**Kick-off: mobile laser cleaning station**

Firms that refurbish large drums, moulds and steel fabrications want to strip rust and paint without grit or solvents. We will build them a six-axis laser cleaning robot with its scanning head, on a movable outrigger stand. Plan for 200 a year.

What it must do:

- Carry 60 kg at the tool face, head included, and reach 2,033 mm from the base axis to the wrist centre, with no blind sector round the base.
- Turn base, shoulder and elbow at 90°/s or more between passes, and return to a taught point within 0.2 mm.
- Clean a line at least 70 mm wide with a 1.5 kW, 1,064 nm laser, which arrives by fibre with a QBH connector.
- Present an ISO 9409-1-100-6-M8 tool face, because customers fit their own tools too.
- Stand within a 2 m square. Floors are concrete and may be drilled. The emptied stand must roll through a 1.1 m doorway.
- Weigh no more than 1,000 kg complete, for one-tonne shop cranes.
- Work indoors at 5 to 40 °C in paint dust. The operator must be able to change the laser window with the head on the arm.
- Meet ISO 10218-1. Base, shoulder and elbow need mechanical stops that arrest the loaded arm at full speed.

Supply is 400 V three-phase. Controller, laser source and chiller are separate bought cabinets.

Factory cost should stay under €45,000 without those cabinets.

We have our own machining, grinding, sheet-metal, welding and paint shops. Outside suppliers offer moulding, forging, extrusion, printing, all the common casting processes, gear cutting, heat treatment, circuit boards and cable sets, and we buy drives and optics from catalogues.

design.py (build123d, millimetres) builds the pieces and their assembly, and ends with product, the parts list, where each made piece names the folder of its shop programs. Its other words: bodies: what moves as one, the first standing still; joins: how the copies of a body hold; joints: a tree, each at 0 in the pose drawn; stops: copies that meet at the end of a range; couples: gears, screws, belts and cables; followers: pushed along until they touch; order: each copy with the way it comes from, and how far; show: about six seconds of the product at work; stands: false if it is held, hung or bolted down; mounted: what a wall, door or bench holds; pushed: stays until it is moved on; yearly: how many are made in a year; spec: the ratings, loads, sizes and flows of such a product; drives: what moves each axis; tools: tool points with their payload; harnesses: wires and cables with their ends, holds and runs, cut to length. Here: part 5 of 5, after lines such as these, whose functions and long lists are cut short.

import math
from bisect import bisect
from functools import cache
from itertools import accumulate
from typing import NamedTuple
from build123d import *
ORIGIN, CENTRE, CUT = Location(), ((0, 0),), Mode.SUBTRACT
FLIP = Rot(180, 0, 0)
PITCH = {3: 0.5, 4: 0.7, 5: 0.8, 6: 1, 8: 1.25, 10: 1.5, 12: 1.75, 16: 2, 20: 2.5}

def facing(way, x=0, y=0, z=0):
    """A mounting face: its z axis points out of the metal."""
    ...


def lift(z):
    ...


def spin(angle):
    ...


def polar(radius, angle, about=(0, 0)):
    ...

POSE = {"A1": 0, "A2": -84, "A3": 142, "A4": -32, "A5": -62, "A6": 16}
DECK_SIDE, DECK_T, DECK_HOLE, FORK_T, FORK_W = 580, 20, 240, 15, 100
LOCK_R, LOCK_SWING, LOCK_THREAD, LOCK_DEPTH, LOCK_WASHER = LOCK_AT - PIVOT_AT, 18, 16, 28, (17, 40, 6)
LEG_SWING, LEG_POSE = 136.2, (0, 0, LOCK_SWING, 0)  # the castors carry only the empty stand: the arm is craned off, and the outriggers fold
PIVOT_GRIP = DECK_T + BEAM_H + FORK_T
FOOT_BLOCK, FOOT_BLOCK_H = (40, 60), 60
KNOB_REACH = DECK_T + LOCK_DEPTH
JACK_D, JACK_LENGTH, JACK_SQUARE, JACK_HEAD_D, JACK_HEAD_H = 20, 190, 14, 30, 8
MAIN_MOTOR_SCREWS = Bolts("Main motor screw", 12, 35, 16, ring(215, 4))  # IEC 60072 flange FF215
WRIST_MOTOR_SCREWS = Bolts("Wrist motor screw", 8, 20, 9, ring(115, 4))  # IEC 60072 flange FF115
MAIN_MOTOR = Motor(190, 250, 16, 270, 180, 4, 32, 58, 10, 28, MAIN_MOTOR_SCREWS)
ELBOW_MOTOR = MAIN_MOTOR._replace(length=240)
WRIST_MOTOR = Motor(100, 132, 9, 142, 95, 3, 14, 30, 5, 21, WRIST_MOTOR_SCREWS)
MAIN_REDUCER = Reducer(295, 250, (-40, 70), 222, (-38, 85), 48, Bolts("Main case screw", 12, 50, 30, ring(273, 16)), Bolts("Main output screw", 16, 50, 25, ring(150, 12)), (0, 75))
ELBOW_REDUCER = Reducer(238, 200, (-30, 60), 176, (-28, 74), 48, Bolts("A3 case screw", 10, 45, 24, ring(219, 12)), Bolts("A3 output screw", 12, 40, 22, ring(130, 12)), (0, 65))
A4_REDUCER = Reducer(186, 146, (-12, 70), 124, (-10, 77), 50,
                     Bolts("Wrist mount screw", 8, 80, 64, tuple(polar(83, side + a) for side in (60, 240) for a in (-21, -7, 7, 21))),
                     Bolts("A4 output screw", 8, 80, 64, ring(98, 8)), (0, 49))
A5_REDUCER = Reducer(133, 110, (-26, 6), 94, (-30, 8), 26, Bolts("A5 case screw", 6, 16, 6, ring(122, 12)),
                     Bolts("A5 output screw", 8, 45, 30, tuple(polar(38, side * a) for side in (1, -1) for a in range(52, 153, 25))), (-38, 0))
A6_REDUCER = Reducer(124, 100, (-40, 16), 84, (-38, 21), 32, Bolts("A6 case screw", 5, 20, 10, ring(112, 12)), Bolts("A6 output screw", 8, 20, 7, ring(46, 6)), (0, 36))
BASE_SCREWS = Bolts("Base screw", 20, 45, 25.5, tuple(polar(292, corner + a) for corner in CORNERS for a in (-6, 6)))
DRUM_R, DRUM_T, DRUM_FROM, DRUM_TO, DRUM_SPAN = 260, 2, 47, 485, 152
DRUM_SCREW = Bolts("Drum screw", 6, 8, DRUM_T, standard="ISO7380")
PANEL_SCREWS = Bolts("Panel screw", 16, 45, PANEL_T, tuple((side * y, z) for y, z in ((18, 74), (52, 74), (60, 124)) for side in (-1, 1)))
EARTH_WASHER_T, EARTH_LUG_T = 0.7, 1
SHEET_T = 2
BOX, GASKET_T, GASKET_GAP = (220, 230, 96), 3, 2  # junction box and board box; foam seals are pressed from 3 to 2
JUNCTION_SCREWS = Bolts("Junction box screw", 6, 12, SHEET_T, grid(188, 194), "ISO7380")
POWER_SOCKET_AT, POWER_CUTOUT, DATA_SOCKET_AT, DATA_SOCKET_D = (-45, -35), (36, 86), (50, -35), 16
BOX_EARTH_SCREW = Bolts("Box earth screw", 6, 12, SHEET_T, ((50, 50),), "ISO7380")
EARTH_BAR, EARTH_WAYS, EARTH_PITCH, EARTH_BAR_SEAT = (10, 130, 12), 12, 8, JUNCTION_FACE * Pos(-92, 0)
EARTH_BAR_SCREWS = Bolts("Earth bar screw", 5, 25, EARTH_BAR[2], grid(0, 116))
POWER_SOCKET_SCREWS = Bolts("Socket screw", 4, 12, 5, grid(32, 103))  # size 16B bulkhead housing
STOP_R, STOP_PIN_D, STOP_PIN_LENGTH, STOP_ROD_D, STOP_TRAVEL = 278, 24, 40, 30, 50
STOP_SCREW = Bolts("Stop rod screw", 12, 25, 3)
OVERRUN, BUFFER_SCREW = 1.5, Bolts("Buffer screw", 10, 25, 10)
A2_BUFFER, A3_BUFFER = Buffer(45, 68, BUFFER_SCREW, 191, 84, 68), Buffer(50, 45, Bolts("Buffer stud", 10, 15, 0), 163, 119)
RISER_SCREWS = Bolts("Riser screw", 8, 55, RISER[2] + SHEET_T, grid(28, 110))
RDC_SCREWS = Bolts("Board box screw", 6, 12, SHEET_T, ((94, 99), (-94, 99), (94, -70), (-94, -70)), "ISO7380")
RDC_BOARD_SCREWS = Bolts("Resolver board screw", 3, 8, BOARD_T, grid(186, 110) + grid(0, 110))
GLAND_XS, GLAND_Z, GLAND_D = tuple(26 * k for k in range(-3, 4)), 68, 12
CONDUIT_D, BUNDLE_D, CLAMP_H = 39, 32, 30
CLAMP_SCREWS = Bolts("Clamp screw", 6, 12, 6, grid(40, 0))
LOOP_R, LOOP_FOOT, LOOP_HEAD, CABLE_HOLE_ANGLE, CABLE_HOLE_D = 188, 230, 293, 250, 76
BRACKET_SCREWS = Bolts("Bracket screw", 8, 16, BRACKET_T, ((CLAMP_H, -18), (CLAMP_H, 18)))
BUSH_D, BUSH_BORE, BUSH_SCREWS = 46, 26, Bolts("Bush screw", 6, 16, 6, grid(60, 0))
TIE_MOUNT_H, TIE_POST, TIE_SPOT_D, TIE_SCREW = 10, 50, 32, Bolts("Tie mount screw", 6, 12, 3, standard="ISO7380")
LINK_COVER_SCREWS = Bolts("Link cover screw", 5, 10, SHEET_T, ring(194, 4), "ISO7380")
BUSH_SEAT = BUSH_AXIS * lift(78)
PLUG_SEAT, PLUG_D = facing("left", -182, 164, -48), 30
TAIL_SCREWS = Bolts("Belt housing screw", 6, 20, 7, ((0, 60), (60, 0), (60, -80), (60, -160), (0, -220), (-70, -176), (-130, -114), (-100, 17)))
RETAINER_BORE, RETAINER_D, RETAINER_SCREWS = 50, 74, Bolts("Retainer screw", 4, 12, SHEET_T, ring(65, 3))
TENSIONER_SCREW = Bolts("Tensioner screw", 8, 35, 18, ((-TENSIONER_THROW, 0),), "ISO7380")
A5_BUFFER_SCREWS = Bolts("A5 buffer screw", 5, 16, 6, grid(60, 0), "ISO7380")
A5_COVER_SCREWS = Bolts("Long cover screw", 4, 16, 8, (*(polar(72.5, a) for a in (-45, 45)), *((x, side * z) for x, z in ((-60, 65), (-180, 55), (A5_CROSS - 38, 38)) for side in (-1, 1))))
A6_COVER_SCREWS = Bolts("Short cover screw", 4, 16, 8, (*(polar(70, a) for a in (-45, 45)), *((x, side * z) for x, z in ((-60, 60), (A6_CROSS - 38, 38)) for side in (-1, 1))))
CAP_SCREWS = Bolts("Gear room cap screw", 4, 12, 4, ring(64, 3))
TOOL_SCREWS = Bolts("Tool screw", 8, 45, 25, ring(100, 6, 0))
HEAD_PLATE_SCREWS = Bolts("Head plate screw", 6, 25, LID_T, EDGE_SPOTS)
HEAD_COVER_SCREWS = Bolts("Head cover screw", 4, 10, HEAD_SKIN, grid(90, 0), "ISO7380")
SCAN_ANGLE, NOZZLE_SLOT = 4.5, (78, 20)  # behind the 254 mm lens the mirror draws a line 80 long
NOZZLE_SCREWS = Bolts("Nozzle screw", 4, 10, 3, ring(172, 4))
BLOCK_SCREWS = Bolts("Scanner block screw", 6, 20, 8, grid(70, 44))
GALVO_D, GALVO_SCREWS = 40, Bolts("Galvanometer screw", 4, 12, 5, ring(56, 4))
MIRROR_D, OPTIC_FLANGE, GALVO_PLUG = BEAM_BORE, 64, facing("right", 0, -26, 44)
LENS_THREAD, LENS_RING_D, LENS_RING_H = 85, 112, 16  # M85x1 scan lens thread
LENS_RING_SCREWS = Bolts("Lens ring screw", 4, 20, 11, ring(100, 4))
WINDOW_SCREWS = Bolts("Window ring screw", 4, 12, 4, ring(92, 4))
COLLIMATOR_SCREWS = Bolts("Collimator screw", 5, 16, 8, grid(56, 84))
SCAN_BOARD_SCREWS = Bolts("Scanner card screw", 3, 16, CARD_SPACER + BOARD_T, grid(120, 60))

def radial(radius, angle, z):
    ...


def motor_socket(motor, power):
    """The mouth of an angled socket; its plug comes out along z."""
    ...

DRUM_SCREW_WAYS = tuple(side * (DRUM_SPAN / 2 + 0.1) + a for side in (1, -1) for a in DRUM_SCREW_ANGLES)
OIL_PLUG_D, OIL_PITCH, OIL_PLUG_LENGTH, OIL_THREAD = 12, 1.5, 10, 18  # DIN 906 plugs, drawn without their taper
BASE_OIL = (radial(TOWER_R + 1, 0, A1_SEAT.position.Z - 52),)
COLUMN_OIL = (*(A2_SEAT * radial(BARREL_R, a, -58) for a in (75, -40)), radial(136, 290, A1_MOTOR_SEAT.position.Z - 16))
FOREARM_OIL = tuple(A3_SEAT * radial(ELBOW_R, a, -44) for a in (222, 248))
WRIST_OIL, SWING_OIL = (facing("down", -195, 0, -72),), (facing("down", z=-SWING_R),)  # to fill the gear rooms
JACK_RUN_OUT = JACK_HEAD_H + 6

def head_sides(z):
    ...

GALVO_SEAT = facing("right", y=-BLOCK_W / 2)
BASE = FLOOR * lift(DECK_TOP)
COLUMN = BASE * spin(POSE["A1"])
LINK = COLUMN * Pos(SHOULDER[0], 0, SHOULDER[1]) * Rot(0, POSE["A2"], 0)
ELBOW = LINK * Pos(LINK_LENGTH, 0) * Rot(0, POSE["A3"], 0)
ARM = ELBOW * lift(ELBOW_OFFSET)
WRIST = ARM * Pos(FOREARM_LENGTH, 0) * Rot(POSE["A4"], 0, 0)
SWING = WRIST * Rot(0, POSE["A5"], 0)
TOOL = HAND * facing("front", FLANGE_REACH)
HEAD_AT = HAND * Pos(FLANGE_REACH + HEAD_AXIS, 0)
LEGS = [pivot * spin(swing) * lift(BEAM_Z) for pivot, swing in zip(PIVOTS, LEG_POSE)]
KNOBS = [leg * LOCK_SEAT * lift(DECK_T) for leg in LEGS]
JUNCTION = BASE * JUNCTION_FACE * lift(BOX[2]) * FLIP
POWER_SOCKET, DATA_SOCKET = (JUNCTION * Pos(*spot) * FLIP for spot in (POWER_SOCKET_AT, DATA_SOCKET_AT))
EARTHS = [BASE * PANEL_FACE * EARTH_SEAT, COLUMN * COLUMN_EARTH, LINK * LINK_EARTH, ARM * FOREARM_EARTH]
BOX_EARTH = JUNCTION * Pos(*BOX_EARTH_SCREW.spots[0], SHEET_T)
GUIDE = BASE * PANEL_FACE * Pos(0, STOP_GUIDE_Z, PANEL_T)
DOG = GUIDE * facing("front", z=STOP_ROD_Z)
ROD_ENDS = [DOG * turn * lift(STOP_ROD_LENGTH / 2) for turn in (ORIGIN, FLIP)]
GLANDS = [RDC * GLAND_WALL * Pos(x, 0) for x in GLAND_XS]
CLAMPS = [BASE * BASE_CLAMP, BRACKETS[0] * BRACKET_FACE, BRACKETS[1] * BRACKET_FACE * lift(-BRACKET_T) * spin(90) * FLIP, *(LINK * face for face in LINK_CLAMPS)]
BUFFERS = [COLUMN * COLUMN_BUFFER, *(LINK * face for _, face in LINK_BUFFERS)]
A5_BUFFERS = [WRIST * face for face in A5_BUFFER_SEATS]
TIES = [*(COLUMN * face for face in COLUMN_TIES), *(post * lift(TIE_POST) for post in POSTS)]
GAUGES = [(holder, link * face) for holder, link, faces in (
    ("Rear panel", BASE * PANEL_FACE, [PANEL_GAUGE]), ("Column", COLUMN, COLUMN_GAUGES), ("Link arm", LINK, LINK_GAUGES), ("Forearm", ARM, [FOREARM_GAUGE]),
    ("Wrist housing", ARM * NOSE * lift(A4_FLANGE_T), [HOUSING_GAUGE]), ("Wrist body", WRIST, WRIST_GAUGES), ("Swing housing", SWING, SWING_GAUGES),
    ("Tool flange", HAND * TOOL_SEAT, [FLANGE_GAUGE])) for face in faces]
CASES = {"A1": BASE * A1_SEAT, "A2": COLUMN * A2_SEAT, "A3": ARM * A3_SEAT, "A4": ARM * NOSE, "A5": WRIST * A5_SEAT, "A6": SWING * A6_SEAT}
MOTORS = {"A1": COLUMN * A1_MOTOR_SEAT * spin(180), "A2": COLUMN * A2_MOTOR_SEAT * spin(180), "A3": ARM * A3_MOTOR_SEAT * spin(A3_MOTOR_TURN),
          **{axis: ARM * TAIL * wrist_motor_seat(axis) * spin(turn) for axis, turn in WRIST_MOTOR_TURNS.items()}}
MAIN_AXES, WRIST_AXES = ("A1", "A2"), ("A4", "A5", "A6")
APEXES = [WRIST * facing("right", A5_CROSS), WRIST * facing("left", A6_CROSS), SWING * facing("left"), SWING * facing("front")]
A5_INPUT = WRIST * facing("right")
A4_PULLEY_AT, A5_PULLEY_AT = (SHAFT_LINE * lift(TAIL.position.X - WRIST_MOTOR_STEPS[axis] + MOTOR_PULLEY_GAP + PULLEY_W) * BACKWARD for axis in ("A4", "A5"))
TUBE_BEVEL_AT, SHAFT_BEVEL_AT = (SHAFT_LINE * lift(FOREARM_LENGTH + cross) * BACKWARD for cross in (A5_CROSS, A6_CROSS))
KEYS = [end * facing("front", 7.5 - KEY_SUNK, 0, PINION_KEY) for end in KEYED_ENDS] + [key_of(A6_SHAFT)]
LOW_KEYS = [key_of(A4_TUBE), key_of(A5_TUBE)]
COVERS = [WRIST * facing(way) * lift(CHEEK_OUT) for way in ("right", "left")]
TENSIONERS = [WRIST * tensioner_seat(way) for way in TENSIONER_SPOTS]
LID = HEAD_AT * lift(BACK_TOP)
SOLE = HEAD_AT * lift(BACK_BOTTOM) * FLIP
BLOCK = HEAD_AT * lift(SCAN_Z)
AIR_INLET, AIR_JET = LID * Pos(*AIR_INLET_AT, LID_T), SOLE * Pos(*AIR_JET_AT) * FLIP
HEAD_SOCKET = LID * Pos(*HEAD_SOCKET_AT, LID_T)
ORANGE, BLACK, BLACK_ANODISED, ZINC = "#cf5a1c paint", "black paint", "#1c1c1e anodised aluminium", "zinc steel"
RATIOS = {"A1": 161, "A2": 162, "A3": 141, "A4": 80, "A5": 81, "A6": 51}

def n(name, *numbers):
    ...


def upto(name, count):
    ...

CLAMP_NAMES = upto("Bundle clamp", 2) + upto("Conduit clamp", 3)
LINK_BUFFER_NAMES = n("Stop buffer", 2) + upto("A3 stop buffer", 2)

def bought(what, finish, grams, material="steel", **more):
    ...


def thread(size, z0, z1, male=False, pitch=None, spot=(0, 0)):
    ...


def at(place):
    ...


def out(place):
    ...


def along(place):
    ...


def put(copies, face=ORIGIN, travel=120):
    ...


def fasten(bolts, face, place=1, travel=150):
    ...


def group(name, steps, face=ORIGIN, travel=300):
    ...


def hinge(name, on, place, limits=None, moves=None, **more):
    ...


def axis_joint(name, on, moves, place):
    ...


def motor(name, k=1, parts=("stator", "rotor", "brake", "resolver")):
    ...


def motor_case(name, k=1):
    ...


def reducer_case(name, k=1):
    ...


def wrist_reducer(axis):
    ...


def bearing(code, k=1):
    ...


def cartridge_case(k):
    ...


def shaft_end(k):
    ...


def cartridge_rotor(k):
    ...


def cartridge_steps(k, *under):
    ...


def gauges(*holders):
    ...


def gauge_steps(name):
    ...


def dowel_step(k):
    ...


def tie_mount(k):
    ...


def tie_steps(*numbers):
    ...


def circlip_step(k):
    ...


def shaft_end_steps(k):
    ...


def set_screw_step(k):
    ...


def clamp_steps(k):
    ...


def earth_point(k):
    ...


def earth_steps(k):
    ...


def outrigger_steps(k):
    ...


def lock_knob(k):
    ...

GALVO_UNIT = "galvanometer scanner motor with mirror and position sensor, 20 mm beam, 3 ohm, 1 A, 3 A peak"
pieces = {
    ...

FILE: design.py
    "Panel dowel": bought("hardened dowel pin ISO 8734 20 x 45", "steel", 110),
    "Pivot shim": bought("pack of shim washers DIN 988 25 x 35, chosen to the fork", "steel", 10),
    "Earth bar": bought("earth bar, 12 screw terminals to 10 mm2", "brass", 120, "brass"),
    "Oil plug": bought("taper screw plug DIN 906 M12x1.5, with thread sealant", ZINC, 6, threads=[thread(OIL_PLUG_D, 0, -OIL_PLUG_LENGTH, True, OIL_PITCH)]),
    "Stop buffer": bought("polyurethane block buffer 45 x 68 x 68 on a steel plate, 90 Shore A, 1.1 kJ", "black rubber", 320),
    "A3 stop buffer": bought("polyurethane stop buffer 50 x 45 with stud M10, 90 Shore A, 530 J", "black rubber", 140,
                             threads=[thread(A3_BUFFER.fixing.size, 0, -A3_BUFFER.fixing.length, True)]),
    "Castor": bought("twin-wheel machine castor 50, 300 kg, stem M12", "black plastic", 900, threads=[thread(12, 0, FORK_T - 1, True)]),
    "Bumper": bought("rubber buffer 50 x 45 with stud M8", "black rubber", 130, threads=[thread(8, 0, 12, True)]),
    "Eye bolt": bought("eye bolt DIN 580 M12", "blackened steel", 170, threads=[thread(12, 0, -DECK_T, True)]),
    "Lock knob": bought("star knob screw M16x92, class 10.9", "black plastic", 175, threads=[thread(LOCK_THREAD, 44, -KNOB_REACH, True)]),
    "Conduit clamp": bought("conduit clamp NW29 with snap lid", "black plastic", 22, "PA6"),
    "Bundle clamp": bought("cushioned cable clamp 32 with snap lid", "black plastic", 20, "PA6"),
    "Conduit bush": bought("split flanged cable bush 26", "black plastic", 30, "PA6"),
    "Tie mount": bought("screw-on saddle for two cable ties", "black plastic", 4, "PA6"),
    "Tie post": bought("hexagon spacer with stud M6 x 50", ZINC, 33, threads=[thread(6, 0, -10, True), thread(6, TIE_POST, TIE_POST - 14)]),
    "Edge guard": bought("rubber grommet sleeve 70 x 76 x 30", "black rubber", 27, "rubber"),
    "Belt room plug": bought("rubber closing plug 30", "black rubber", 18, "rubber"),
    "Gland": bought("EMC cable gland M12", "chrome", 14, "brass", threads=[thread(GLAND_D, 0, -8, True, 1.5)]),
    "Gland nut": bought("gland lock nut M12x1.5", "brass", 2, "brass", threads=[thread(GLAND_D, 0, 3, pitch=1.5)]),
    "Board box pillar": bought("hexagon spacer M6 x 94", ZINC, 58, threads=[thread(6, 0, 14), thread(6, BOX[2] - SHEET_T, BOX[2] - SHEET_T - 14)]),
    "Junction box pillar": bought("hexagon spacer with stud M6 x 94", ZINC, 60, threads=[thread(6, 0, -10, True), thread(6, BOX[2] - SHEET_T, BOX[2] - SHEET_T - 14)]),
    "Card spacer": bought("spacer 3.2 x 6 x 6", "brass", 1, "brass"),
    "Motor cable socket": bought("heavy-duty bulkhead connector size 16B, 40 poles and earth, 500 V 16 A", "aluminium", 260, "aluminium"),
    "Data socket": bought("M12 panel socket, 4 poles, 250 V 4 A", "chrome", 22, "brass", threads=[thread(DATA_SOCKET_D, 0, -10, True, 1.5)]),
    "Head socket": bought("M12 panel socket, 8 poles, 30 V 2 A", "chrome", 22, "brass", threads=[thread(DATA_SOCKET_D, 0, -10, True, 1.5)]),
    "Data socket nut": bought("lock nut M16x1.5", "brass", 3, "brass", threads=[thread(DATA_SOCKET_D, 0, 3, pitch=1.5)]),
    "Air inlet": bought("push-in bulkhead air fitting 6 mm, M10x1", "black plastic", 18, "brass", threads=[thread(10, 0, -18, True, 1)]),
    "Air jet fitting": bought("push-in air fitting 6 mm, M10x1", "chrome", 12, "brass", threads=[thread(10, 0, -7, True, 1)]),
    "Collimator": bought("right-angle fibre collimator, QBH socket, water-cooled, 1064 nm, for a 2 kW beam", BLACK_ANODISED, 2200, "aluminium"),
    "Galvanometer": bought(GALVO_UNIT, BLACK_ANODISED, 290, "aluminium"),
    "Scan mirror": bought(GALVO_UNIT, "chrome", 40),
    "Fold mirror": bought("45 degree laser mirror on a flanged rod mount, 30 mm", "chrome", 95, "aluminium"),
    "Scan lens": bought("F-theta scan lens 254 mm, fused silica, M85x1", BLACK_ANODISED, 950, "aluminium", threads=[thread(LENS_THREAD, 0, 8, True, 1)]),
    "Motor O-ring": bought("O-ring 180 x 2", "black rubber", 3, "rubber FKM"),
    "Cap O-ring": bought("O-ring 50 x 2", "black rubber", 1, "rubber FKM"),
    "Output O-ring": bought("O-ring 90 x 3", "black rubber", 4, "rubber FKM"),
    "A1 output O-ring": bought("O-ring 190 x 3", "black rubber", 8, "rubber FKM"),
    "Window O-ring": bought("O-ring 76 x 2", "black rubber", 1, "rubber FKM"),
    "Riser spacer": bought("spacer sleeve 9 x 16 x 32", ZINC, 34),
    "Protective window": bought("coated fused silica window 80 x 3", "clear", 33, "glass"),
}
pieces["Pivot pin"]["threads"] = [thread(20, -PIVOT_GRIP - 22, -PIVOT_GRIP - 4, True)]
pieces["Levelling screw"]["threads"] = [thread(JACK_D, JACK_RUN_OUT, JACK_LENGTH - JACK_SQUARE, True)]
pieces["Foot block"]["threads"] = [thread(JACK_D, 0, FOOT_BLOCK_H)]

LEG_WELDS = ("Pivot block", "Foot block", "Outrigger cap")

# The levelling screws, which are set once and locked, and the castors, which hang clear of the floor, have no joints of their own
bodies = {
    "base": n("Base frame"),
    **{f"outrigger {k}": [f"{name}-{k}" for name in ("Outrigger", *LEG_WELDS, "Levelling screw", "Foot")] + n("Lock nut", k, k + 4) + n("Bumper") * (k == 1)
       for k in (1, 2, 3, 4)},
    **{f"lock knob {k}": lock_knob(k) for k in (1, 2, 3, 4)},
    "stop dog": n("Stop dog") + upto("Crash buffer", 2),
    "column": [*(f"{name}-1" for name in ("Column", "Main reducer carrier", "Stop pin", "Stop buffer", "Riser", "Board box", "Board box lid", "Resolver board")),
               *reducer_case("Main", 2), *MAIN_REDUCER.case_bolts.set(2), *MAIN_REDUCER.output_bolts.set(1), *motor_case("Main", 1), *motor_case("Main", 2), *MAIN_MOTOR_SCREWS.set(1, 2),
               *BUFFER_SCREW.set(1), *n("Oil plug", 2, 3, 4), *upto("Motor O-ring", 2), "A1 output O-ring-1", *earth_point(2),
               "Output dowel-1", *gauges("Column"), "Edge guard-1", *tie_mount(1), *tie_mount(2), *n("Box end", 3, 4), "Box gasket-2",
               *RISER_SCREWS.set(), *upto("Riser spacer", 4), *upto("Board box pillar", 4), *RDC_SCREWS.set(1, 2), *upto("Standoff", 6), *RDC_BOARD_SCREWS.set(),
               *upto("Gland", 7), *upto("Gland nut", 7), *upto("Clamp bracket", 2), *BRACKET_SCREWS.set(1, 2), *CLAMP_NAMES[1:3], *CLAMP_SCREWS.set(2, 3)],
    "link arm": ["Link arm-1", "Main reducer carrier-2", "A3 reducer carrier-1", *MAIN_REDUCER.output_bolts.set(2), *ELBOW_REDUCER.output_bolts.set(), *upto("Link cover", 2),
                 *LINK_COVER_SCREWS.set(1, 2), *CLAMP_NAMES[3:], *CLAMP_SCREWS.set(4, 5), *n("Oil plug", 7, 8), *upto("Output O-ring", 2), *earth_point(3),
                 *n("Output dowel", 2, 3), *gauges("Link arm"), *LINK_BUFFER_NAMES, *BUFFER_SCREW.set(2)],
    "forearm": [*(f"{name}-1" for name in ("Forearm", "Conduit bush", "Belt housing", "Belt room plug", "A4 belt", "A5 belt", "Bearing 6907 outer", "A4 reducer case", "Wrist housing")),
                *reducer_case("A3"), *ELBOW_REDUCER.case_bolts.set(), *motor_case("A3"), *MAIN_MOTOR_SCREWS.set(3), *n("Oil plug", 5, 6), "Motor O-ring-3",
                "Bearing retainer-1", *RETAINER_SCREWS.set(), *gauges("Forearm", "Wrist housing"), *tie_mount(3), *tie_mount(4),
                *earth_point(4), *BUSH_SCREWS.set(), *TAIL_SCREWS.set(), *(part for k in (1, 2, 3) for part in motor_case("Wrist", k)), *WRIST_MOTOR_SCREWS.set(1, 2, 3), *A4_REDUCER.case_bolts.set()],
    "wrist": [*(f"{name}-1" for name in ("Wrist body", "A4 reducer carrier", "Bearing 6008 outer", "Bearing 6818 outer", "A5 wrist belt", "A6 wrist belt", "Long cover", "Short cover",
                                         "Gear room cap", "A5 reducer case")), "Bearing 6902 outer-10", *cartridge_case(1), *cartridge_case(2), *A4_REDUCER.output_bolts.set(),
              "Throat cap-1", "Output dowel-4", *gauges("Wrist body"), *upto("A5 buffer", 2), *A5_BUFFER_SCREWS.set(1, 2), *upto("Tensioner hub", 2), *TENSIONER_SCREW.set(1, 2),
              *A5_COVER_SCREWS.set(), *A6_COVER_SCREWS.set(), *CAP_SCREWS.set(), "Cap O-ring-1", "Oil plug-9", *A5_REDUCER.case_bolts.set()],
    "swing": ["Swing housing-1", "A5 reducer carrier-1", "Bearing 6818 inner-1", "A6 reducer case-1", *cartridge_case(3), *cartridge_case(4), *A5_REDUCER.output_bolts.set(),
              *A6_REDUCER.case_bolts.set(), "Output dowel-5", "Oil plug-10", *gauges("Swing housing")],
    "hand": [*(f"{name}-1" for name in ("Tool flange", "A6 reducer carrier", "Head adapter", "Head back", "Head lid", "Head sole", "Nozzle", "Collimator", "Beam tube", "Scanner block",
                                        "Galvanometer", "Fold mirror", "Lens ring", "Scan lens", "Protective window", "Window O-ring", "Window ring", "Scanner card", "Air inlet", "Air jet fitting")),
             "Lens tube-1", "Lens seal-1", "Seam strip-1", "Output dowel-6", *gauges("Tool flange"),
             "Dowel-3", "Head socket-1", *upto("Head cover", 2), *upto("Card spacer", 4), *HEAD_PLATE_SCREWS.set(1, 2), *HEAD_COVER_SCREWS.set(1, 2, 3, 4), *GALVO_SCREWS.set(1, 2),
             *(name for bolts in (A6_REDUCER.output_bolts, TOOL_SCREWS, NOZZLE_SCREWS, COLLIMATOR_SCREWS, BLOCK_SCREWS, LENS_RING_SCREWS, WINDOW_SCREWS, SCAN_BOARD_SCREWS) for name in bolts.set())],
    "A1 rotor": ["Main motor rotor-1", "A1 input gear-1"],
    "A2 rotor": ["Main motor rotor-2", "A2 input gear-1"],
    "A3 rotor": ["A3 motor rotor-1", "A3 input gear-1"],
    "A4 rotor": ["Wrist motor rotor-1", "Motor pulley-1", "Set screw-5"],
    "A4 shaft": ["A4 tube-1", "A4 input gear-1", "A4 pulley-1", "Set screw-2", "Bearing 6907 inner-1", "Bearing 6905 outer-1", "Bore circlip-1", "Low key-1"],
    "A5 rotor": ["Wrist motor rotor-2", "Motor pulley-2", "Set screw-6"],
    "A5 shaft": ["A5 tube-1", "Tube bevel-1", "Tube bevel shim-1", "A5 pulley-1", "Set screw-3", "Bearing 6905 inner-1", "Bearing 6008 inner-1", "Bearing 6902 outer-9", "Low key-2"],
    "A5 cross shaft": cartridge_rotor(1) + n("Wrist pulley", 1),
    "A5 input": ["A5 input gear-1", "Wrist pulley-4", *shaft_end(5)],
    "A6 rotor": ["Wrist motor rotor-3", "Coupling-1", "A6 shaft-1", "Shaft bevel-1", "Shaft bevel shim-1", *upto("Circlip", 3), *n("Set screw", 1, 4), "Key-6", *n("Bearing 6902 inner", 9, 10)],
    "A6 cross shaft": cartridge_rotor(2) + n("Wrist pulley", 2),
    "A6 idler": cartridge_rotor(3) + n("Wrist pulley", 3),
    "A6 input": cartridge_rotor(4) + n("A6 input gear"),
    "A5 tensioner": n("Tensioner wheel", 1),
    "A6 tensioner": n("Tensioner wheel", 2),
    "scan": n("Scan mirror"),
}

# Set screws, shaft end screws, buffer studs and the screws of the stop rod and the A5 buffers take threadlocker; the wrist's covers and cartridges take liquid gasket,
# and its sealed gear rooms a bath of semi-fluid grease; A1 to A3 run in oil. None of these is drawn or listed
joins = [
    # MAG fillet welds; the outriggers are welded through to their pivot blocks, and the stop guides to the rear panel
    *([f"Stand beam-{k}", other, "weld"] for k in (1, 2, 3, 4) for other in (f"Stand beam-{k % 4 + 1}", "Stand deck-1", f"Fork plate-{(k + 1) % 4 + 1}", f"Fork plate-{(k + 2) % 4 + 1}")),
    *([f"Outrigger-{k}", f"{name}-{k}", "weld"] for k in (1, 2, 3, 4) for name in LEG_WELDS),
    ["Drum hoop-1", "Rear panel-1", "weld"],
    *([guide, "Rear panel-1", "weld"] for guide in upto("Stop guide", 2)),
    *([f"Box end-{k}", "Junction box-1" if k < 3 else "Board box-1", "weld"] for k in (1, 2, 3, 4)),  # TIG, tight along the whole seam
    *([one, other, "glue"] for one, other in (("Box gasket-1", "Rear panel-1"), ("Box gasket-2", "Board box lid-1"), ("Seam strip-1", "Head cover-1"),
                                              ("Lens tube-1", "Head sole-1"), ("Lens seal-1", "Lens tube-1"))),
    *([f"Gauge bush-{k}", f"{holder}-1", "press"] for k, (holder, _) in enumerate(GAUGES, 1)),
    *([f"Output dowel-{k}", carrier, "press"] for k, carrier in enumerate([*upto("Main reducer carrier", 2), *(f"A{axis} reducer carrier-1" for axis in (3, 4, 5, 6))], 1)),
    *([f"Shaft seal-{k}", f"Cartridge-{k}", "press"] for k in (1, 2, 3, 4)),
    *([buffer, "Stop dog-1", "press"] for buffer in upto("Crash buffer", 2)),
    *([dowel, "Base frame-1", "press"] for dowel in upto("Panel dowel", 2)),
    *([one, hole, "press"] for one, hole in (("Stop pin-1", "Column-1"), ("Edge guard-1", "Column-1"), ("Throat cap-1", "Wrist body-1"))),
    *([pin, hole, "press"] for pin, hole in (("Dowel-1", "Stand deck-1"), ("Dowel-2", "Stand deck-1"), ("Dowel-3", "Tool flange-1"), ("Belt room plug-1", "Forearm-1"))),
    *([standoff, "Board box-1", "press"] for standoff in upto("Standoff", 6)),  # self-clinching, drawn without head and groove
    *([ring_, holder, "press"] for code, k, holders in (
        *(("6902", k, (f"Bevel pinion-{(k + 1) // 2}", f"Cartridge-{(k + 1) // 2}")) for k in range(1, 9)), ("6902", 9, ("A6 shaft-1", "Tube bevel-1")),
        ("6902", 10, ("A6 shaft-1", "Wrist body-1")), ("6905", 1, ("A5 tube-1", "A4 pulley-1")), ("6907", 1, ("A4 tube-1", "Forearm-1")),
        ("6008", 1, ("Tube bevel-1", "Wrist body-1")), ("6818", 1, ("Cartridge-3", "Wrist body-1"))) for ring_, holder in zip(bearing(code, k), holders)),
]

KNOB_TURN = 360 * (KNOB_REACH / PITCH[LOCK_THREAD] + 1)
joints = [
    axis_joint("A1", "base", "column", CASES["A1"]),
    axis_joint("A2", "column", "link arm", LINK * facing("left")),
    axis_joint("A3", "link arm", "forearm", ELBOW * facing("left")),
    axis_joint("A4", "forearm", "wrist", WRIST * facing("front")),
    axis_joint("A5", "wrist", "swing", WRIST * facing("left")),  # just past its range the swing housing meets a buffer
    axis_joint("A6", "swing", "hand", TOOL),
    # The A6 rotor and the A5 shaft have bearings in the forearm too; they are hinged on the wrist, so that they turn with A4
    *(hinge(f"{axis} rotor", on, MOTORS[axis]) for axis, on in (("A1", "column"), ("A2", "column"), ("A3", "forearm"), ("A4", "forearm"), ("A5", "forearm"), ("A6", "wrist"))),
    hinge("A4 shaft", "forearm", A4_PULLEY_AT),
    hinge("A5 shaft", "wrist", TUBE_BEVEL_AT),
    hinge("A5 cross shaft", "wrist", APEXES[0]),
    hinge("A5 input", "wrist", A5_INPUT),
    hinge("A6 cross shaft", "wrist", APEXES[1]),
    hinge("A6 idler", "swing", APEXES[2]),
    hinge("A6 input", "swing", APEXES[3]),
    *(hinge(f"{axis} tensioner", "wrist", face) for axis, face in zip(("A5", "A6"), TENSIONERS)),
    hinge("scan", "hand", BLOCK * GALVO_SEAT, (-SCAN_ANGLE, SCAN_ANGLE)),
    *(hinge(f"outrigger {k}", "base", leg, (-LEG_SWING - swing, LEG_SWING - swing), holds_by=[f"Clamp washer-{k}", "Stand deck-1"], after={f"lock knob {k}": KNOB_TURN})
      for k, (leg, swing) in enumerate(zip(LEGS, LEG_POSE), 1)),
    *(hinge(f"lock knob {k}", f"outrigger {k}", knob, (0, KNOB_TURN), type="screw", pitch=PITCH[LOCK_THREAD], comes_out=True) for k, knob in enumerate(KNOBS, 1)),
    {"name": "stop dog", "type": "slide", "on": "base", "moves": "stop dog", "at": at(DOG), "axis": [0, 1, 0], "range": [-STOP_TRAVEL, STOP_TRAVEL]},
]

couples = [
    *({"follows": follower, "drive": axis, "ratio": sense * RATIOS[axis], "between": [f"{axis} input gear-1", carrier], "unit": True} for axis, follower, sense, carrier in (
        ("A1", "A1 rotor", 1, "Main reducer carrier-1"), ("A2", "A2 rotor", 1, "Main reducer carrier-2"), ("A3", "A3 rotor", -1, "A3 reducer carrier-1"),
        ("A4", "A4 shaft", 1, "A4 reducer carrier-1"), ("A5", "A5 input", -1, "A5 reducer carrier-1"), ("A6", "A6 input", -1, "A6 reducer carrier-1"))),
    {"follows": "A4 rotor", "drive": "A4 shaft", "between": ["Motor pulley-1", "A4 pulley-1"], "belt": "A4 belt-1"},
    {"follows": "A5 cross shaft", "drive": "A5 input", "between": ["Wrist pulley-1", "Wrist pulley-4"], "belt": "A5 wrist belt-1"},
    {"follows": "A5 shaft", "drive": "A5 cross shaft", "ratio": -1, "between": ["Tube bevel-1", "Bevel pinion-1"]},
    {"follows": "A5 rotor", "drive": "A5 shaft", "between": ["Motor pulley-2", "A5 pulley-1"], "belt": "A5 belt-1"},  # and one turn for each of A4
    {"follows": "A6 idler", "drive": "A6 input", "ratio": -1, "between": ["Bevel pinion-3", "Bevel pinion-4"]},
    {"follows": "A6 cross shaft", "drive": "A6 idler", "between": ["Wrist pulley-2", "Wrist pulley-3"], "belt": "A6 wrist belt-1"},  # and one turn for each of A5
    {"follows": "A6 rotor", "drive": "A6 cross shaft", "ratio": -1, "between": ["Shaft bevel-1", "Bevel pinion-2"]},
    {"follows": "A5 tensioner", "drive": "A5 input", "between": ["Tensioner wheel-1", "Wrist pulley-4"], "belt": "A5 wrist belt-1"},
    {"follows": "A6 tensioner", "drive": "A6 cross shaft", "between": ["Tensioner wheel-2", "Wrist pulley-2"], "belt": "A6 wrist belt-1"},
]

FORWARD, REARWARD = ARM * facing("front"), ARM * facing("rear")

stand_steps = [
    {"put": n("Stand deck")},
    *(put(n("Stand beam", k), FLIP) for k in (1, 2, 3, 4)),
    put(upto("Fork plate", 4), FLIP), put(upto("Castor", 4), FLIP), put(n("Eye bolt") + n("Dowel", 1, 2)),
    *(put(n("Pivot shim", k), travel=20) for k in (1, 2, 3, 4)),
    *(step for k in (1, 2, 3, 4) for step in outrigger_steps(k)),
    put(upto("Pivot pin", 4), travel=200), put(upto("Pivot nut", 4), FLIP),
    *(step for k in (1, 2, 3, 4) for step in group(f"lock knob {k}", [put([name], FLIP) for name in lock_knob(k)])),
]

base_steps = [
    put(n("Base frame")), fasten(BASE_SCREWS, BASE), put(n("Oil plug", 1), BASE * BASE_OIL[0]), *clamp_steps(1),
    put(reducer_case("Main", 1) + ["Main reducer carrier-1", "A1 input gear-1"]), fasten(MAIN_REDUCER.case_bolts, CASES["A1"], 1), put(n("A1 output O-ring")), dowel_step(1),
    *group("rear panel", [put(n("Rear panel")), put(n("Drum hoop")), put(upto("Stop guide", 2), GUIDE), *gauge_steps("Rear panel"),
                          *group("stop dog", [put(n("Stop dog")), *(put(n("Crash buffer", k), end) for k, end in enumerate(ROD_ENDS, 1))], GUIDE),
                          put(n("Stop rod"), ROD_ENDS[0], 340),
                          *(step for k, end in enumerate(ROD_ENDS, 1) for step in (put(n("Stop rod washer", k), end), fasten(STOP_SCREW, end, k))),
                          put(upto("Junction box pillar", 4) + n("Box gasket", 1) + n("Earth bar"), GUIDE), fasten(EARTH_BAR_SCREWS, GUIDE), *earth_steps(1)], travel=500),
    put(upto("Panel dowel", 2), GUIDE), fasten(PANEL_SCREWS, GUIDE),
]

column_steps = [
    *group("column", [put(n("Column")), *earth_steps(2), put(n("Stop pin"), FLIP), *group("hanger", [put(n("Clamp bracket", 1)), *clamp_steps(2)], FLIP), fasten(BRACKET_SCREWS, FLIP, 1, 40),
                      *gauge_steps("Column"), put(n("Edge guard")), *tie_steps(1, 2), *(put(n("Oil plug", k), COLUMN * face) for k, face in enumerate(COLUMN_OIL, 2))]),
    fasten(MAIN_REDUCER.output_bolts, CASES["A1"], 1, 500), put(n("Motor O-ring", 1), travel=500), put(motor("Main", 1), MOTORS["A1"], 500), fasten(MAIN_MOTOR_SCREWS, MOTORS["A1"], 1, 500),
    put(reducer_case("Main", 2) + ["Main reducer carrier-2", "A2 input gear-1"], CASES["A2"], 400), fasten(MAIN_REDUCER.case_bolts, CASES["A2"], 2),
    put(n("Output O-ring", 1), CASES["A2"]), dowel_step(2), put(n("Motor O-ring", 2), MOTORS["A2"], 300), put(motor("Main", 2), MOTORS["A2"], 300), fasten(MAIN_MOTOR_SCREWS, MOTORS["A2"], 2, 300),
    put(n("Stop buffer", 1), BUFFERS[0], 40), fasten(BUFFER_SCREW, BUFFERS[0], 1),
    *group("mast", [put(n("Clamp bracket", 2)), *clamp_steps(3)]), fasten(BRACKET_SCREWS, ORIGIN, 2, 40),
    *group("riser", [put(n("Riser")), put(n("Riser spacer", 1, 2), COLUMN * facing("left"), 50), put(n("Riser spacer", 3, 4), COLUMN * facing("right"), 50)]),
    *group("board box", [put(n("Board box")), put(n("Box end", 3, 4)), put(upto("Standoff", 6), FLIP), put(upto("Board box pillar", 4)), fasten(RDC_SCREWS, FLIP, 1),
                         put(upto("Gland", 7), GLANDS[0]), put(upto("Gland nut", 7), GLANDS[0] * FLIP, 20)]),
    fasten(RISER_SCREWS, ORIGIN), put(n("Resolver board")), fasten(RDC_BOARD_SCREWS, ORIGIN),
    *group("link arm", [put(n("Link arm")), *gauge_steps("Link arm"), *(put([name], face, 30) for name, face in zip(LINK_BUFFER_NAMES, BUFFERS[1:])),
                        fasten(BUFFER_SCREW, BUFFERS[1], 2)], CASES["A2"]),
    fasten(MAIN_REDUCER.output_bolts, CASES["A2"], 2, 250), put(n("Oil plug", 7, 8), CASES["A2"], 250), *clamp_steps(4), *clamp_steps(5), *earth_steps(3),
]

forearm_steps = [
    *group("forearm", [put(n("Forearm")), *earth_steps(4), *(put(n("Oil plug", k), ARM * face, 25) for k, face in enumerate(FOREARM_OIL, 5)), put(bearing("6907"), REARWARD),
                       put(n("Bearing retainer"), REARWARD), fasten(RETAINER_SCREWS, REARWARD), *gauge_steps("Forearm"), *tie_steps(3, 4),
                       put(reducer_case("A3") + ["A3 reducer carrier-1", "A3 input gear-1"], CASES["A3"], 200), fasten(ELBOW_REDUCER.case_bolts, CASES["A3"]),
                       put(n("Output O-ring", 2), CASES["A3"]), dowel_step(3), put(n("Motor O-ring", 3), MOTORS["A3"], 300),
                       put(n("Conduit bush"), ARM * BUSH_SEAT), fasten(BUSH_SCREWS, ARM * BUSH_SEAT)], MOTORS["A3"]),
    fasten(ELBOW_REDUCER.output_bolts, CASES["A3"], 1, 250), put(upto("Link cover", 2), CASES["A3"]), put(LINK_COVER_SCREWS.set(1, 2), CASES["A3"]),
    put(motor("A3"), MOTORS["A3"], 300), fasten(MAIN_MOTOR_SCREWS, MOTORS["A3"], 3, 300),
]

swing_steps = [
    put(n("Swing housing")), *gauge_steps("Swing housing"), put(n("Oil plug", 10), SWING * SWING_OIL[0]),
    *cartridge_steps(4), *group("A6 reducer", [put(wrist_reducer("A6")), dowel_step(6)], TOOL), fasten(A6_REDUCER.case_bolts, TOOL), *shaft_end_steps(4),
    *group("tool flange", [put(n("Tool flange")), *gauge_steps("Tool flange"), put(n("Dowel", 3), TOOL)], TOOL), fasten(A6_REDUCER.output_bolts, TOOL),
]

wrist_steps = [
    put(n("Wrist body")), *gauge_steps("Wrist body"), put(n("Oil plug", 9), WRIST * WRIST_OIL[0]), put(bearing("6902", 10), FORWARD, 200),
    *(step for k, face in enumerate(A5_BUFFERS, 1) for step in (put(n("A5 buffer", k), face), fasten(A5_BUFFER_SCREWS, face, k))),
    *group("A6 shaft", [put(n("A6 shaft")), circlip_step(1), put(n("Shaft bevel shim"), FORWARD), put(n("Key", 6), KEYS[5], 30), put(n("Shaft bevel"), FORWARD), set_screw_step(1),
                        circlip_step(2)], REARWARD),
    circlip_step(3), put(n("Throat cap"), FORWARD),
    *group("tube bevel", [put(n("Tube bevel")), put(n("Tube bevel shim"), REARWARD), put(bearing("6008"), REARWARD), put(bearing("6902", 9), FORWARD)], REARWARD, 850),
    *group("A4 reducer", [put(wrist_reducer("A4")), dowel_step(4), put(n("Wrist housing"), FORWARD), *gauge_steps("Wrist housing")], REARWARD, 850),
    fasten(A4_REDUCER.output_bolts, REARWARD),
    *cartridge_steps(1), *cartridge_steps(2), put(n("Cap O-ring"), APEXES[1]), put(n("Gear room cap"), APEXES[1]), fasten(CAP_SCREWS, APEXES[1]),
    *group("swing", swing_steps, FORWARD),
    *group("A5 reducer", [put(wrist_reducer("A5")), dowel_step(5)], A5_INPUT), fasten(A5_REDUCER.case_bolts, A5_INPUT), fasten(A5_REDUCER.output_bolts, A5_INPUT),
    put(n("Key", 5), KEYS[4], 100), *cartridge_steps(3, put(bearing("6818"), APEXES[2])),
    put(n("Wrist pulley", 1, 4), A5_INPUT), put(n("Wrist pulley", 2, 3), APEXES[1]), put(n("A5 wrist belt"), A5_INPUT), put(n("A6 wrist belt"), APEXES[1]),
    *(step for k in (1, 2, 3, 5) for step in shaft_end_steps(k)),
    *(step for k, face in enumerate(TENSIONERS, 1) for step in (put(n("Tensioner hub", k) + n("Tensioner wheel", k), face), fasten(TENSIONER_SCREW, face, k))),
    put(n("Long cover"), COVERS[0]), fasten(A5_COVER_SCREWS, COVERS[0]), put(n("Short cover"), COVERS[1]), fasten(A6_COVER_SCREWS, COVERS[1]),
]
wrist_mount_steps = [{"put": [name], "path": [[100 * v for v in out(FORWARD)], [200 * v for v in along(FORWARD * spin(math.degrees(math.atan2(y, x))))]]}
                     for name, (x, y) in zip(A4_REDUCER.case_bolts.set(), A4_REDUCER.case_bolts.spots)]


def key_step(name, place):
    """Laid into its keyseat inside the belt room."""
    return {"put": [name], "path": [[5 * v for v in out(place)], [100 * v for v in out(REARWARD)]]}


tube_steps = [
    put(n("A4 tube"), FORWARD, 650), key_step("Low key-1", LOW_KEYS[0]),
    *group("A4 pulley", [put(n("A4 pulley")), put(bearing("6905"), REARWARD), put(n("Bore circlip"), REARWARD)], REARWARD), set_screw_step(2), put(n("A4 belt"), REARWARD),
    put(n("A5 tube"), FORWARD, 700), key_step("Low key-2", LOW_KEYS[1]), put(n("A5 pulley"), REARWARD), set_screw_step(3), put(n("A5 belt"), REARWARD),
]

rear_drive_steps = [
    put(n("Belt housing"), REARWARD), fasten(TAIL_SCREWS, REARWARD),
    *(step for k in (1, 2) for step in group(f"belt motor {k}", [put(motor("Wrist", k)), put(n("Motor pulley", k), FORWARD), set_screw_step(4 + k)], REARWARD)),
    *group("A6 motor", [put(motor("Wrist", 3)), put(n("Coupling"), FORWARD), set_screw_step(4)], REARWARD),
    put(WRIST_MOTOR_SCREWS.set(1, 2, 3), REARWARD, 250), put(n("Belt room plug"), ARM * PLUG_SEAT),
]

head_steps = [
    put(n("Head adapter"), TOOL),
    *group("head", [
        put(n("Head back")), put(upto("Card spacer", 4), TOOL), put(n("Scanner card"), TOOL), fasten(SCAN_BOARD_SCREWS, TOOL),
        *group("scanner", [put(n("Scanner block")), put(["Galvanometer-1", "Scan mirror-1"], BLOCK * GALVO_SEAT), fasten(GALVO_SCREWS, BLOCK * GALVO_SEAT, 1),
                           put(n("Fold mirror"), TOOL), fasten(GALVO_SCREWS, TOOL, 2), put(n("Lens ring"), SOLE), fasten(LENS_RING_SCREWS, SOLE), put(n("Scan lens"), SOLE)], TOOL),
        fasten(BLOCK_SCREWS, TOOL * FLIP), put(n("Beam tube"), LID, 250),
        *group("head lid", [put(n("Head lid")), put(["Collimator-1", "Head socket-1", "Air inlet-1"], LID), fasten(COLLIMATOR_SCREWS, LID)], LID), fasten(HEAD_PLATE_SCREWS, LID, 1),
        *group("head sole", [put(n("Head sole")), put(["Lens tube-1", "Air jet fitting-1"], LID), put(n("Lens seal"), LID)], SOLE), fasten(HEAD_PLATE_SCREWS, SOLE, 2),
        *(put(n(name), SOLE) for name in ("Window O-ring", "Protective window", "Window ring")), fasten(WINDOW_SCREWS, SOLE),
        put(n("Nozzle"), SOLE), fasten(NOZZLE_SCREWS, SOLE)], TOOL),
    fasten(TOOL_SCREWS, TOOL, 1, 250),
    *group("head cover", [put(n("Head cover", 1)), put(n("Seam strip"), TOOL * FLIP, 50)], HEAD_AT * head_sides(0)[0], 200), put(n("Head cover", 2), HEAD_AT * head_sides(0)[1], 200),
    *(put(HEAD_COVER_SCREWS.set(2 * k - 1, 2 * k), HEAD_AT * side) for k, side in enumerate(head_sides(0), 1)),
]

closing_steps = [
    *group("junction box", [put(n("Junction box")), put(n("Box end", 1, 2), JUNCTION), put(["Motor cable socket-1", "Data socket-1"], GUIDE), fasten(POWER_SOCKET_SCREWS, GUIDE),
                            fasten(BOX_EARTH_SCREW, GUIDE), put(n("Earth lock washer", 5), BOX_EARTH),
                            put(upto("Socket nut", 4) + n("Data socket nut") + n("Earth nut"), BOX_EARTH)], GUIDE), fasten(JUNCTION_SCREWS, GUIDE),
    *group("board box lid", [put(n("Board box lid")), put(n("Box gasket", 2), FLIP)]), fasten(RDC_SCREWS, ORIGIN, 2),
    *(put(n("Drum half", k), BASE * radial(DRUM_R, angle, 0), 300) for k, angle in enumerate(DRUM_SCREW_WAYS[1::3], 1)),
    *(put(DRUM_SCREW.set(2 * k - 1, 2 * k), BASE * radial(DRUM_R, angle, 0), 30) for k, angle in enumerate(DRUM_SCREW_WAYS, 1)),
]


def stroke(a1, a2, a3, seconds, scan=0):
    angles = {"A1": a1, "A2": a2, "A3": a3, "A4": 0, "A5": -a2 - a3, "A6": -a1}
    return {"move": {**{axis: angle - POSE[axis] for axis, angle in angles.items()}, "scan": scan * SCAN_ANGLE}, "seconds": seconds}


# ======== Wiring
# The controller's cabinet holds the fuses, the six servo amplifiers, the brake output and the stop circuit, which cuts the amplifiers and drops the brakes.
# It is left out, as are the laser source, the chiller, the cell's guarding, and their fibre, hoses and lead to the head
# Rails: 400 V three-phase from each amplifier and 24 V 5 A for the brakes, through the motor cable socket;
#        24 V 0.4 A through the base's data socket to the resolver board, which makes 12 V, 5 V and 3.3 V;
#        24 V 1.2 A from the laser source through the head socket to the scanner card, which makes 5 V and 3.3 V.
# A1, A2: motor 16 A at stall and brake 1 A, from the amplifier and the brake output, on a 6x2.5 cable each.
# A3: motor 10 A and brake 1 A on a 6x1.5 cable. A4, A5, A6: motor 2.5 A and brake 0.6 A on a 6x0.75 cable each.
# The protective conductor enters only by the socket's leading earth contact, pin 41, and goes to the earth bar on the bare rear panel.
# From the bar a core reaches each motor's case, and a wire the earth screws of junction box, base, column, link arm and forearm.
# Resolver and thermistor of A1 to A6: J2 to J7 of the resolver board, on an 8x0.14 cable each.
# The screens of the resolver and data cables end in the board box's glands.
# Galvanometer coil 1 A, 3 A peak, and its position sensor: J2 of the scanner card, on a 6x0.14 cable.
# Pins 5 and 6 of the head socket lie in the laser's interlock loop; the card closes them only while the mirror sweeps.

def points(frame, *spots):
    return [at(frame * Pos(*spot)) for spot in spots]


def plug(on, by, face, **more):
    return {"on": on, "by": by, "at": at(face), "out": out(face), **more}


def hold(by, face):
    return {"by": by, "at": at(face), "along": out(face)}

def breakout(frame, spot, way):
    face = frame * Plane(spot, z_dir=way).location
    return {"at": at(face), "along": out(face)}


def tie(k, diameter):
    face = TIES[k - 1] * facing("front", z=TIE_MOUNT_H + diameter / 2)
    return {"tie": f"Tie mount-{k}", "at": at(face), "along": out(face)}


def cable(size, start, end, cores, pins=range(1, 9)):
    return {"kind": f"{len(cores)}x{size} screened robot cable", "from": start, "to": end,
            "cores": [[net, str(pin), str(k), colour, amps] for k, (pin, (net, colour, amps)) in enumerate(zip(pins, cores), 1)]}


def motor_cores(axis, amps, brake_amps):
    return [(f"{axis} U", "black", amps), (f"{axis} V", "brown", amps), ("PE", "green-yellow", 0), (f"{axis} brake +", "white", brake_amps), (f"{axis} brake -", "blue", brake_amps),
            (f"{axis} W", "grey", amps)]


def resolver_cores(k):
    nets = (f"EXC{k}", "GND", f"SIN{k}", "MID", f"COS{k}", "MID", f"TEMP{k}", "GND")
    return [(net, colour, 0.05) for net, colour in zip(nets, ("white", "brown", "green", "yellow", "grey", "pink", "blue", "red"))]


# M12 A-coded, IEC 61076-2-101: brown is +24 V and blue 0 V
DATA_CORES = [("+24V", "brown", 0.4), ("DATA_A", "white", 0.05), ("GND", "blue", 0.4), ("DATA_B", "black", 0.05)]
HEAD_CORES = [("+24V", "brown", 1.2), ("DATA_A", "green", 0.05), ("GND", "blue", 1.2), ("DATA_B", "yellow", 0.05), ("LOOP_A", "grey", 0.02), ("LOOP_B", "pink", 0.02)]
HEAD_PINS = (2, 3, 7, 4, 5, 6)

# Axis: stator, motor, core size, motor current, brake current
FEEDS = {"A1": ("Main motor stator-1", MAIN_MOTOR, 2.5, 16, 1), "A2": ("Main motor stator-2", MAIN_MOTOR, 2.5, 16, 1), "A3": ("A3 motor stator-1", ELBOW_MOTOR, 1.5, 10, 1),
         **{axis: (f"Wrist motor stator-{k}", WRIST_MOTOR, 0.75, 2.5, 0.6) for k, axis in enumerate(WRIST_AXES, 1)}}
CONDUIT, BRAID = "conduit 29", "black braid"
A1_LOOP = points(BASE, *((*polar(LOOP_R + 4, angle), z) for angle, z in ((275, 50), (320, 50), (365, 50), (405, 70), (432, 200), (405, 345), (365, 358), (330, 358))))
TO_A2 = points(COLUMN, (110, 245, 840), (185, 275, 915))


def board_end(k):
    return {f"J{k}": {"board": "Resolver board-1", "ref": f"J{k}", "fitted_in_place": True, "keyed": "each lead reaches only the socket under its gland"}}


def gland_hold(k):
    return {f"gland {k}": hold(f"Gland-{k}", GLANDS[k - 1] * lift(7))}


def motor_end(axis, kind):
    """The plugs of A3 and A4 are angled toward the forearm."""
    stator, unit = FEEDS[axis][:2]
    size = "M17 8" if kind == "resolver" else "M17 6" if unit == WRIST_MOTOR else "M23 6"
    angled = {"exit": out(MOTORS[axis] * FLIP)} if axis in ("A3", "A4") else {}
    return {f"{axis} {kind}": plug(stator, size, MOTORS[axis] * motor_socket(unit, kind == "power"), keyed="marked with its axis", **angled)}


def resolver_cable(k):
    return cable(0.14, f"J{k + 1}", f"A{k} resolver", resolver_cores(k))


def merged(*parts):
    return {name: value for part in parts for name, value in part.items()}


def motor_tails(k, axis):
    """The cores of a motor's cable, on from where its jacket ends in the junction box."""
    size, *amps = FEEDS[axis][2:]
    return [[net, f"jackets.{pin}", f"bar.{k + 7}" if net == "PE" else f"motors.{pin}", f"{size} mm2 {colour}", current]
            for pin, (net, colour, current) in enumerate(motor_cores(axis, *amps), 6 * k + 1)]


ARM_GLANDS = (1, 4, 5, 6, 7)
arm_harness = {
    "name": "Arm",
    "after": "Belt room plug-1",
    "ends": merged(
        {"motors": plug("Junction box-1", "heavy-duty 41", POWER_SOCKET * lift(-8) * FLIP, drawn="Motor cable socket-1", amps=16, mm2=2.5, fitted_in_place=True),
         "data": plug("Junction box-1", "M12 4", DATA_SOCKET * lift(-10) * FLIP, drawn="Data socket-1"),
         **{f"earth {k}": plug(f"Earth screw-{k}", "ring M6", face * facing("rear", z=EARTH_WASHER_T), row=out(face)) for k, face in enumerate(EARTHS, 1)},
         "bar": plug("Earth bar-1", "screw", BASE * EARTH_BAR_SEAT * facing("front", EARTH_BAR[0] / 2, 0, EARTH_BAR[2] / 2), row=[0, 0, 1], pitch=EARTH_PITCH),
         "jackets": {"by": "strip", **breakout(BASE, (-245, 10, 228), (0.85, -0.3, -0.4))},
         "box earth": plug("Box earth screw-1", "ring M6", BOX_EARTH * facing("rear", z=EARTH_WASHER_T), row=out(BOX_EARTH))},
        *map(board_end, ARM_GLANDS), *(motor_end(axis, "power") for axis in FEEDS), *(motor_end(axis, "resolver") for axis in ("A3", *WRIST_AXES))),
    "holds": merged(
        {f"clamp {k}": hold(CLAMP_NAMES[k - 1], clamp * facing("front", z=CLAMP_H)) for k, clamp in enumerate(CLAMPS, 1)}, *map(gland_hold, ARM_GLANDS),
        {"bush": hold("Conduit bush-1", ARM * BUSH_SEAT * lift(-9)),
         "base": breakout(BASE, (-185, -55, 100), (0, -0.6, -0.8)),
         "deck": breakout(COLUMN, (*polar(LOOP_R, CABLE_HOLE_ANGLE), 530), (0, 0, 1)),
         "mast": breakout(CLAMPS[2], (-40, 0, CLAMP_H), (1, 0, 0)),
         "A2 tie": tie(1, 12), "elbow": tie(3, 26), "tail": tie(4, 21)}),
    "runs": [
        ["motors", 105, "jackets"],
        ["jackets", 110, *points(BASE, (-275, 45, 218)), "bar"],
        {"via": ["jackets", 175, *points(BASE, (-195, -10, 180)), "base"], "cover": "ties"},
        ["data", 265, *points(BASE, (-250, -34, 240), (-195, -35, 165)), "base"],
        ["bar", 195, *points(BASE, (-290, 30, 180)), "box earth"],
        ["earth 1", 100, "base", 121, "clamp 1"],
        ["deck", 120, "earth 2"],
        ["clamp 5", 95, "earth 3"],
        ["elbow", 120, "earth 4"],
        {"via": ["clamp 1", 1380, *A1_LOOP, "clamp 2"], "cover": BRAID},
        {"via": ["clamp 2", 255, "deck"], "cover": BRAID},
        ["deck", 80, "mast", 40, "clamp 3"],
        *([f"J{k}", 110, f"gland {k}"] for k in ARM_GLANDS),
        ["deck", 400, *points(COLUMN, (-120, -190, 600), (-250, -190, 630)), "gland 1"],
        ["deck", 400, *points(COLUMN, (-110, -160, 610), (-200, -125, 700)), "A1 power"],
        ["deck", 610, *points(COLUMN, (-90, -130, 610), (-103, -60, 640), (-103, 70, 640), (-90, 185, 630), (-20, 225, 630)), "A2 tie", 380, *TO_A2, "A2 power"],
        *([f"gland {k}", length, *points(COLUMN, (-222 + GLAND_XS[k - 1], -135, 620), (-120, -160, 560)), "mast"] for k, length in enumerate((320, 303, 274, 257), 4)),
        {"via": ["clamp 3", 930, *points(COLUMN, (20, -290, 800), (290, -370, 830)), "clamp 4", 150, "clamp 5"], "cover": CONDUIT},
        {"via": ["clamp 5", 960, *points(LINK, (760, -400, 0), (780, -340, -165)), "bush"], "cover": BRAID},
        {"via": ["bush", 365, *points(ARM, (212, 60, -76), (185, 125, -100), (135, 125, -170)), "elbow", 290, *points(ARM, (0, 105, -280)), "tail"], "cover": BRAID},
        ["elbow", 195, "A3 power"],
        ["elbow", 225, "A3 resolver"],
        *(["tail", length, end] for end, length in (("A4 power", 170), ("A4 resolver", 198), ("A5 power", 266), ("A5 resolver", 282))),
        *(["tail", 510, *points(ARM, (-320, 115, -205), (-396, 118, -80), (-394, 116, 20)), f"A6 {kind}"] for kind in ("power", "resolver")),
    ],
    "wires": [*(["PE", f"bar.{way}", end, "2.5 mm2 green-yellow"] for way, end in enumerate(("box earth.1", *(f"earth {k}.1" for k in (1, 2, 3, 4)), "motors.41"), 1)),
              *(wire for k, axis in enumerate(FEEDS) for wire in motor_tails(k, axis))],
    "cables": [
        cable(0.25, "data", "J1", DATA_CORES),
        *(cable(size, "jackets", f"{axis} power", motor_cores(axis, *amps), range(6 * k + 1, 6 * k + 7)) for k, (axis, (_, _, size, *amps)) in enumerate(FEEDS.items())),
        *map(resolver_cable, (3, 4, 5, 6)),
    ],
}

column_harnesses = [
    {"name": f"A{k} resolver", "after": "Belt room plug-1", "ends": merged(board_end(k + 1), motor_end(f"A{k}", "resolver")), "holds": merged(gland_hold(k + 1), ties),
     "runs": [[f"J{k + 1}", 110, f"gland {k + 1}", *way, f"A{k} resolver"]], "cables": [resolver_cable(k)]}
    for k, ties, way in ((1, {}, [320, *points(COLUMN, (-265, -115, 720), (-190, -112, 795))]),
                         (2, {"tie": tie(2, 6)}, [580, *points(COLUMN, (-240, -110, 710), (-170, -60, 735), (-105, 50, 700), (-80, 185, 675)), "tie", 395, *TO_A2]))]

GALVO_CORES = [("COIL_A", "red", 1), ("COIL_B", "blue", 1), ("SENSOR", "brown", 0.02), ("POS_A", "grey", 0.01), ("POS_B", "pink", 0.01), ("GND", "white", 0.02)]
head_harnesses = [
    {"name": "Head supply", "after": "Nozzle-1",
     "ends": {"socket": plug("Head lid-1", "M12 8", HEAD_SOCKET * lift(-10) * FLIP, drawn="Head socket-1"), "card": {"board": "Scanner card-1", "ref": "J1"}},
     "runs": [["socket", 360, *points(HEAD_AT, (-45, -75, -100), (-35, -62, -220)), "card"]], "cables": [cable(0.25, "socket", "card", HEAD_CORES, HEAD_PINS)]},
    {"name": "Galvanometer", "after": "Nozzle-1",
     "ends": {"card": {"board": "Scanner card-1", "ref": "J2"}, "motor": plug("Galvanometer-1", "JST XH 6", BLOCK * GALVO_SEAT * GALVO_PLUG, row=along(BLOCK))},
     "runs": [["card", 165, "motor"]], "cables": [cable(0.14, "card", "motor", GALVO_CORES)]},
    {"name": "Purge air", "after": "Nozzle-1",
     "ends": {"inlet": plug("Air inlet-1", "fitting", AIR_INLET * lift(-18) * FLIP), "jet": plug("Air jet fitting-1", "fitting", AIR_JET * lift(17))},
     "runs": [["inlet", 385, "jet"]], "cables": [{"kind": "PU hose 6x4", "d": 6, "from": "inlet", "to": "jet"}]},
]

product = {
    "name": "Laser cleaning robot on an outrigger stand",
    "yearly": 200,
    "pieces": pieces,
    "bodies": bodies,
    "joins": joins,
    "joints": joints,
    "couples": couples,
    "followers": [{"joint": "stop dog", "between": ["Stop dog-1", "Stop pin-1"], "pushed": True}],
    "stops": [{"joint": "stop dog", "at": end, "between": [f"Crash buffer-{k}", f"Stop guide-{k}"]} for k, end in enumerate((STOP_TRAVEL, -STOP_TRAVEL), 1)]
             + [{"joint": f"outrigger {k + 1}", "at": way * LEG_SWING - swing, "between": [f"Foot block-{k + 1}", f"Fork plate-{(k + way) % 4 + 1}"]}
                for k, swing in enumerate(LEG_POSE) for way in (1, -1)],
    # Rated torques are held without end at low speed; top speeds are reached in short moves, on the motors' peak curves; the controller caps A1 to A3 at 100
    "drives": [
        {"joint": "A1", "by": motor("Main", 1)[:2], "rated": 3450, "peak": 8700, "speed": 128, "brake": True},
        {"joint": "A2", "by": motor("Main", 2)[:2], "rated": 3500, "peak": 8700, "speed": 102, "brake": True},
        {"joint": "A3", "by": motor("A3")[:2], "rated": 1600, "peak": 4000, "speed": 128, "brake": True},
        {"joint": "A4", "by": motor("Wrist", 1)[:2], "rated": 235, "peak": 660, "speed": 260, "brake": True},
        {"joint": "A5", "by": motor("Wrist", 2)[:2], "rated": 230, "peak": 612, "speed": 245, "brake": True, "with": "A4"},
        {"joint": "A6", "by": motor("Wrist", 3)[:2], "rated": 122, "peak": 300, "speed": 322, "brake": True, "with": "A4"},  # and with A5
        {"joint": "scan", "by": ["Galvanometer-1", "Scan mirror-1"], "rated": 0.02, "peak": 0.06, "speed": 3000},
    ],
    "stands": False,
    "mounted": upto("Foot", 4),
    "harnesses": [arm_harness, *column_harnesses, *head_harnesses],
    "tools": [{"on": "Tool flange-1", "at": at(TOOL), "payload_kg": 60}],
    "order": stand_steps + base_steps + column_steps + forearm_steps + tube_steps + group("wrist", wrist_steps, FORWARD, 750)
             + wrist_mount_steps + rear_drive_steps + closing_steps + head_steps,
    "show": [stroke(30, -65, 115, 1), stroke(-30, -65, 115, 1.2, 1), stroke(-30, -52, 94, 0.5, -1), stroke(30, -52, 94, 1.2, 1), stroke(30, -40, 72, 0.5, -1),
             stroke(-30, -40, 72, 1.2, 1), {"move": dict.fromkeys([*POSE, "scan"], 0), "seconds": 1.2}],
    "spec": {"grams": 811000, "volts": 400, "mates": [["Tool flange-1", "PCD 100"]]},
}
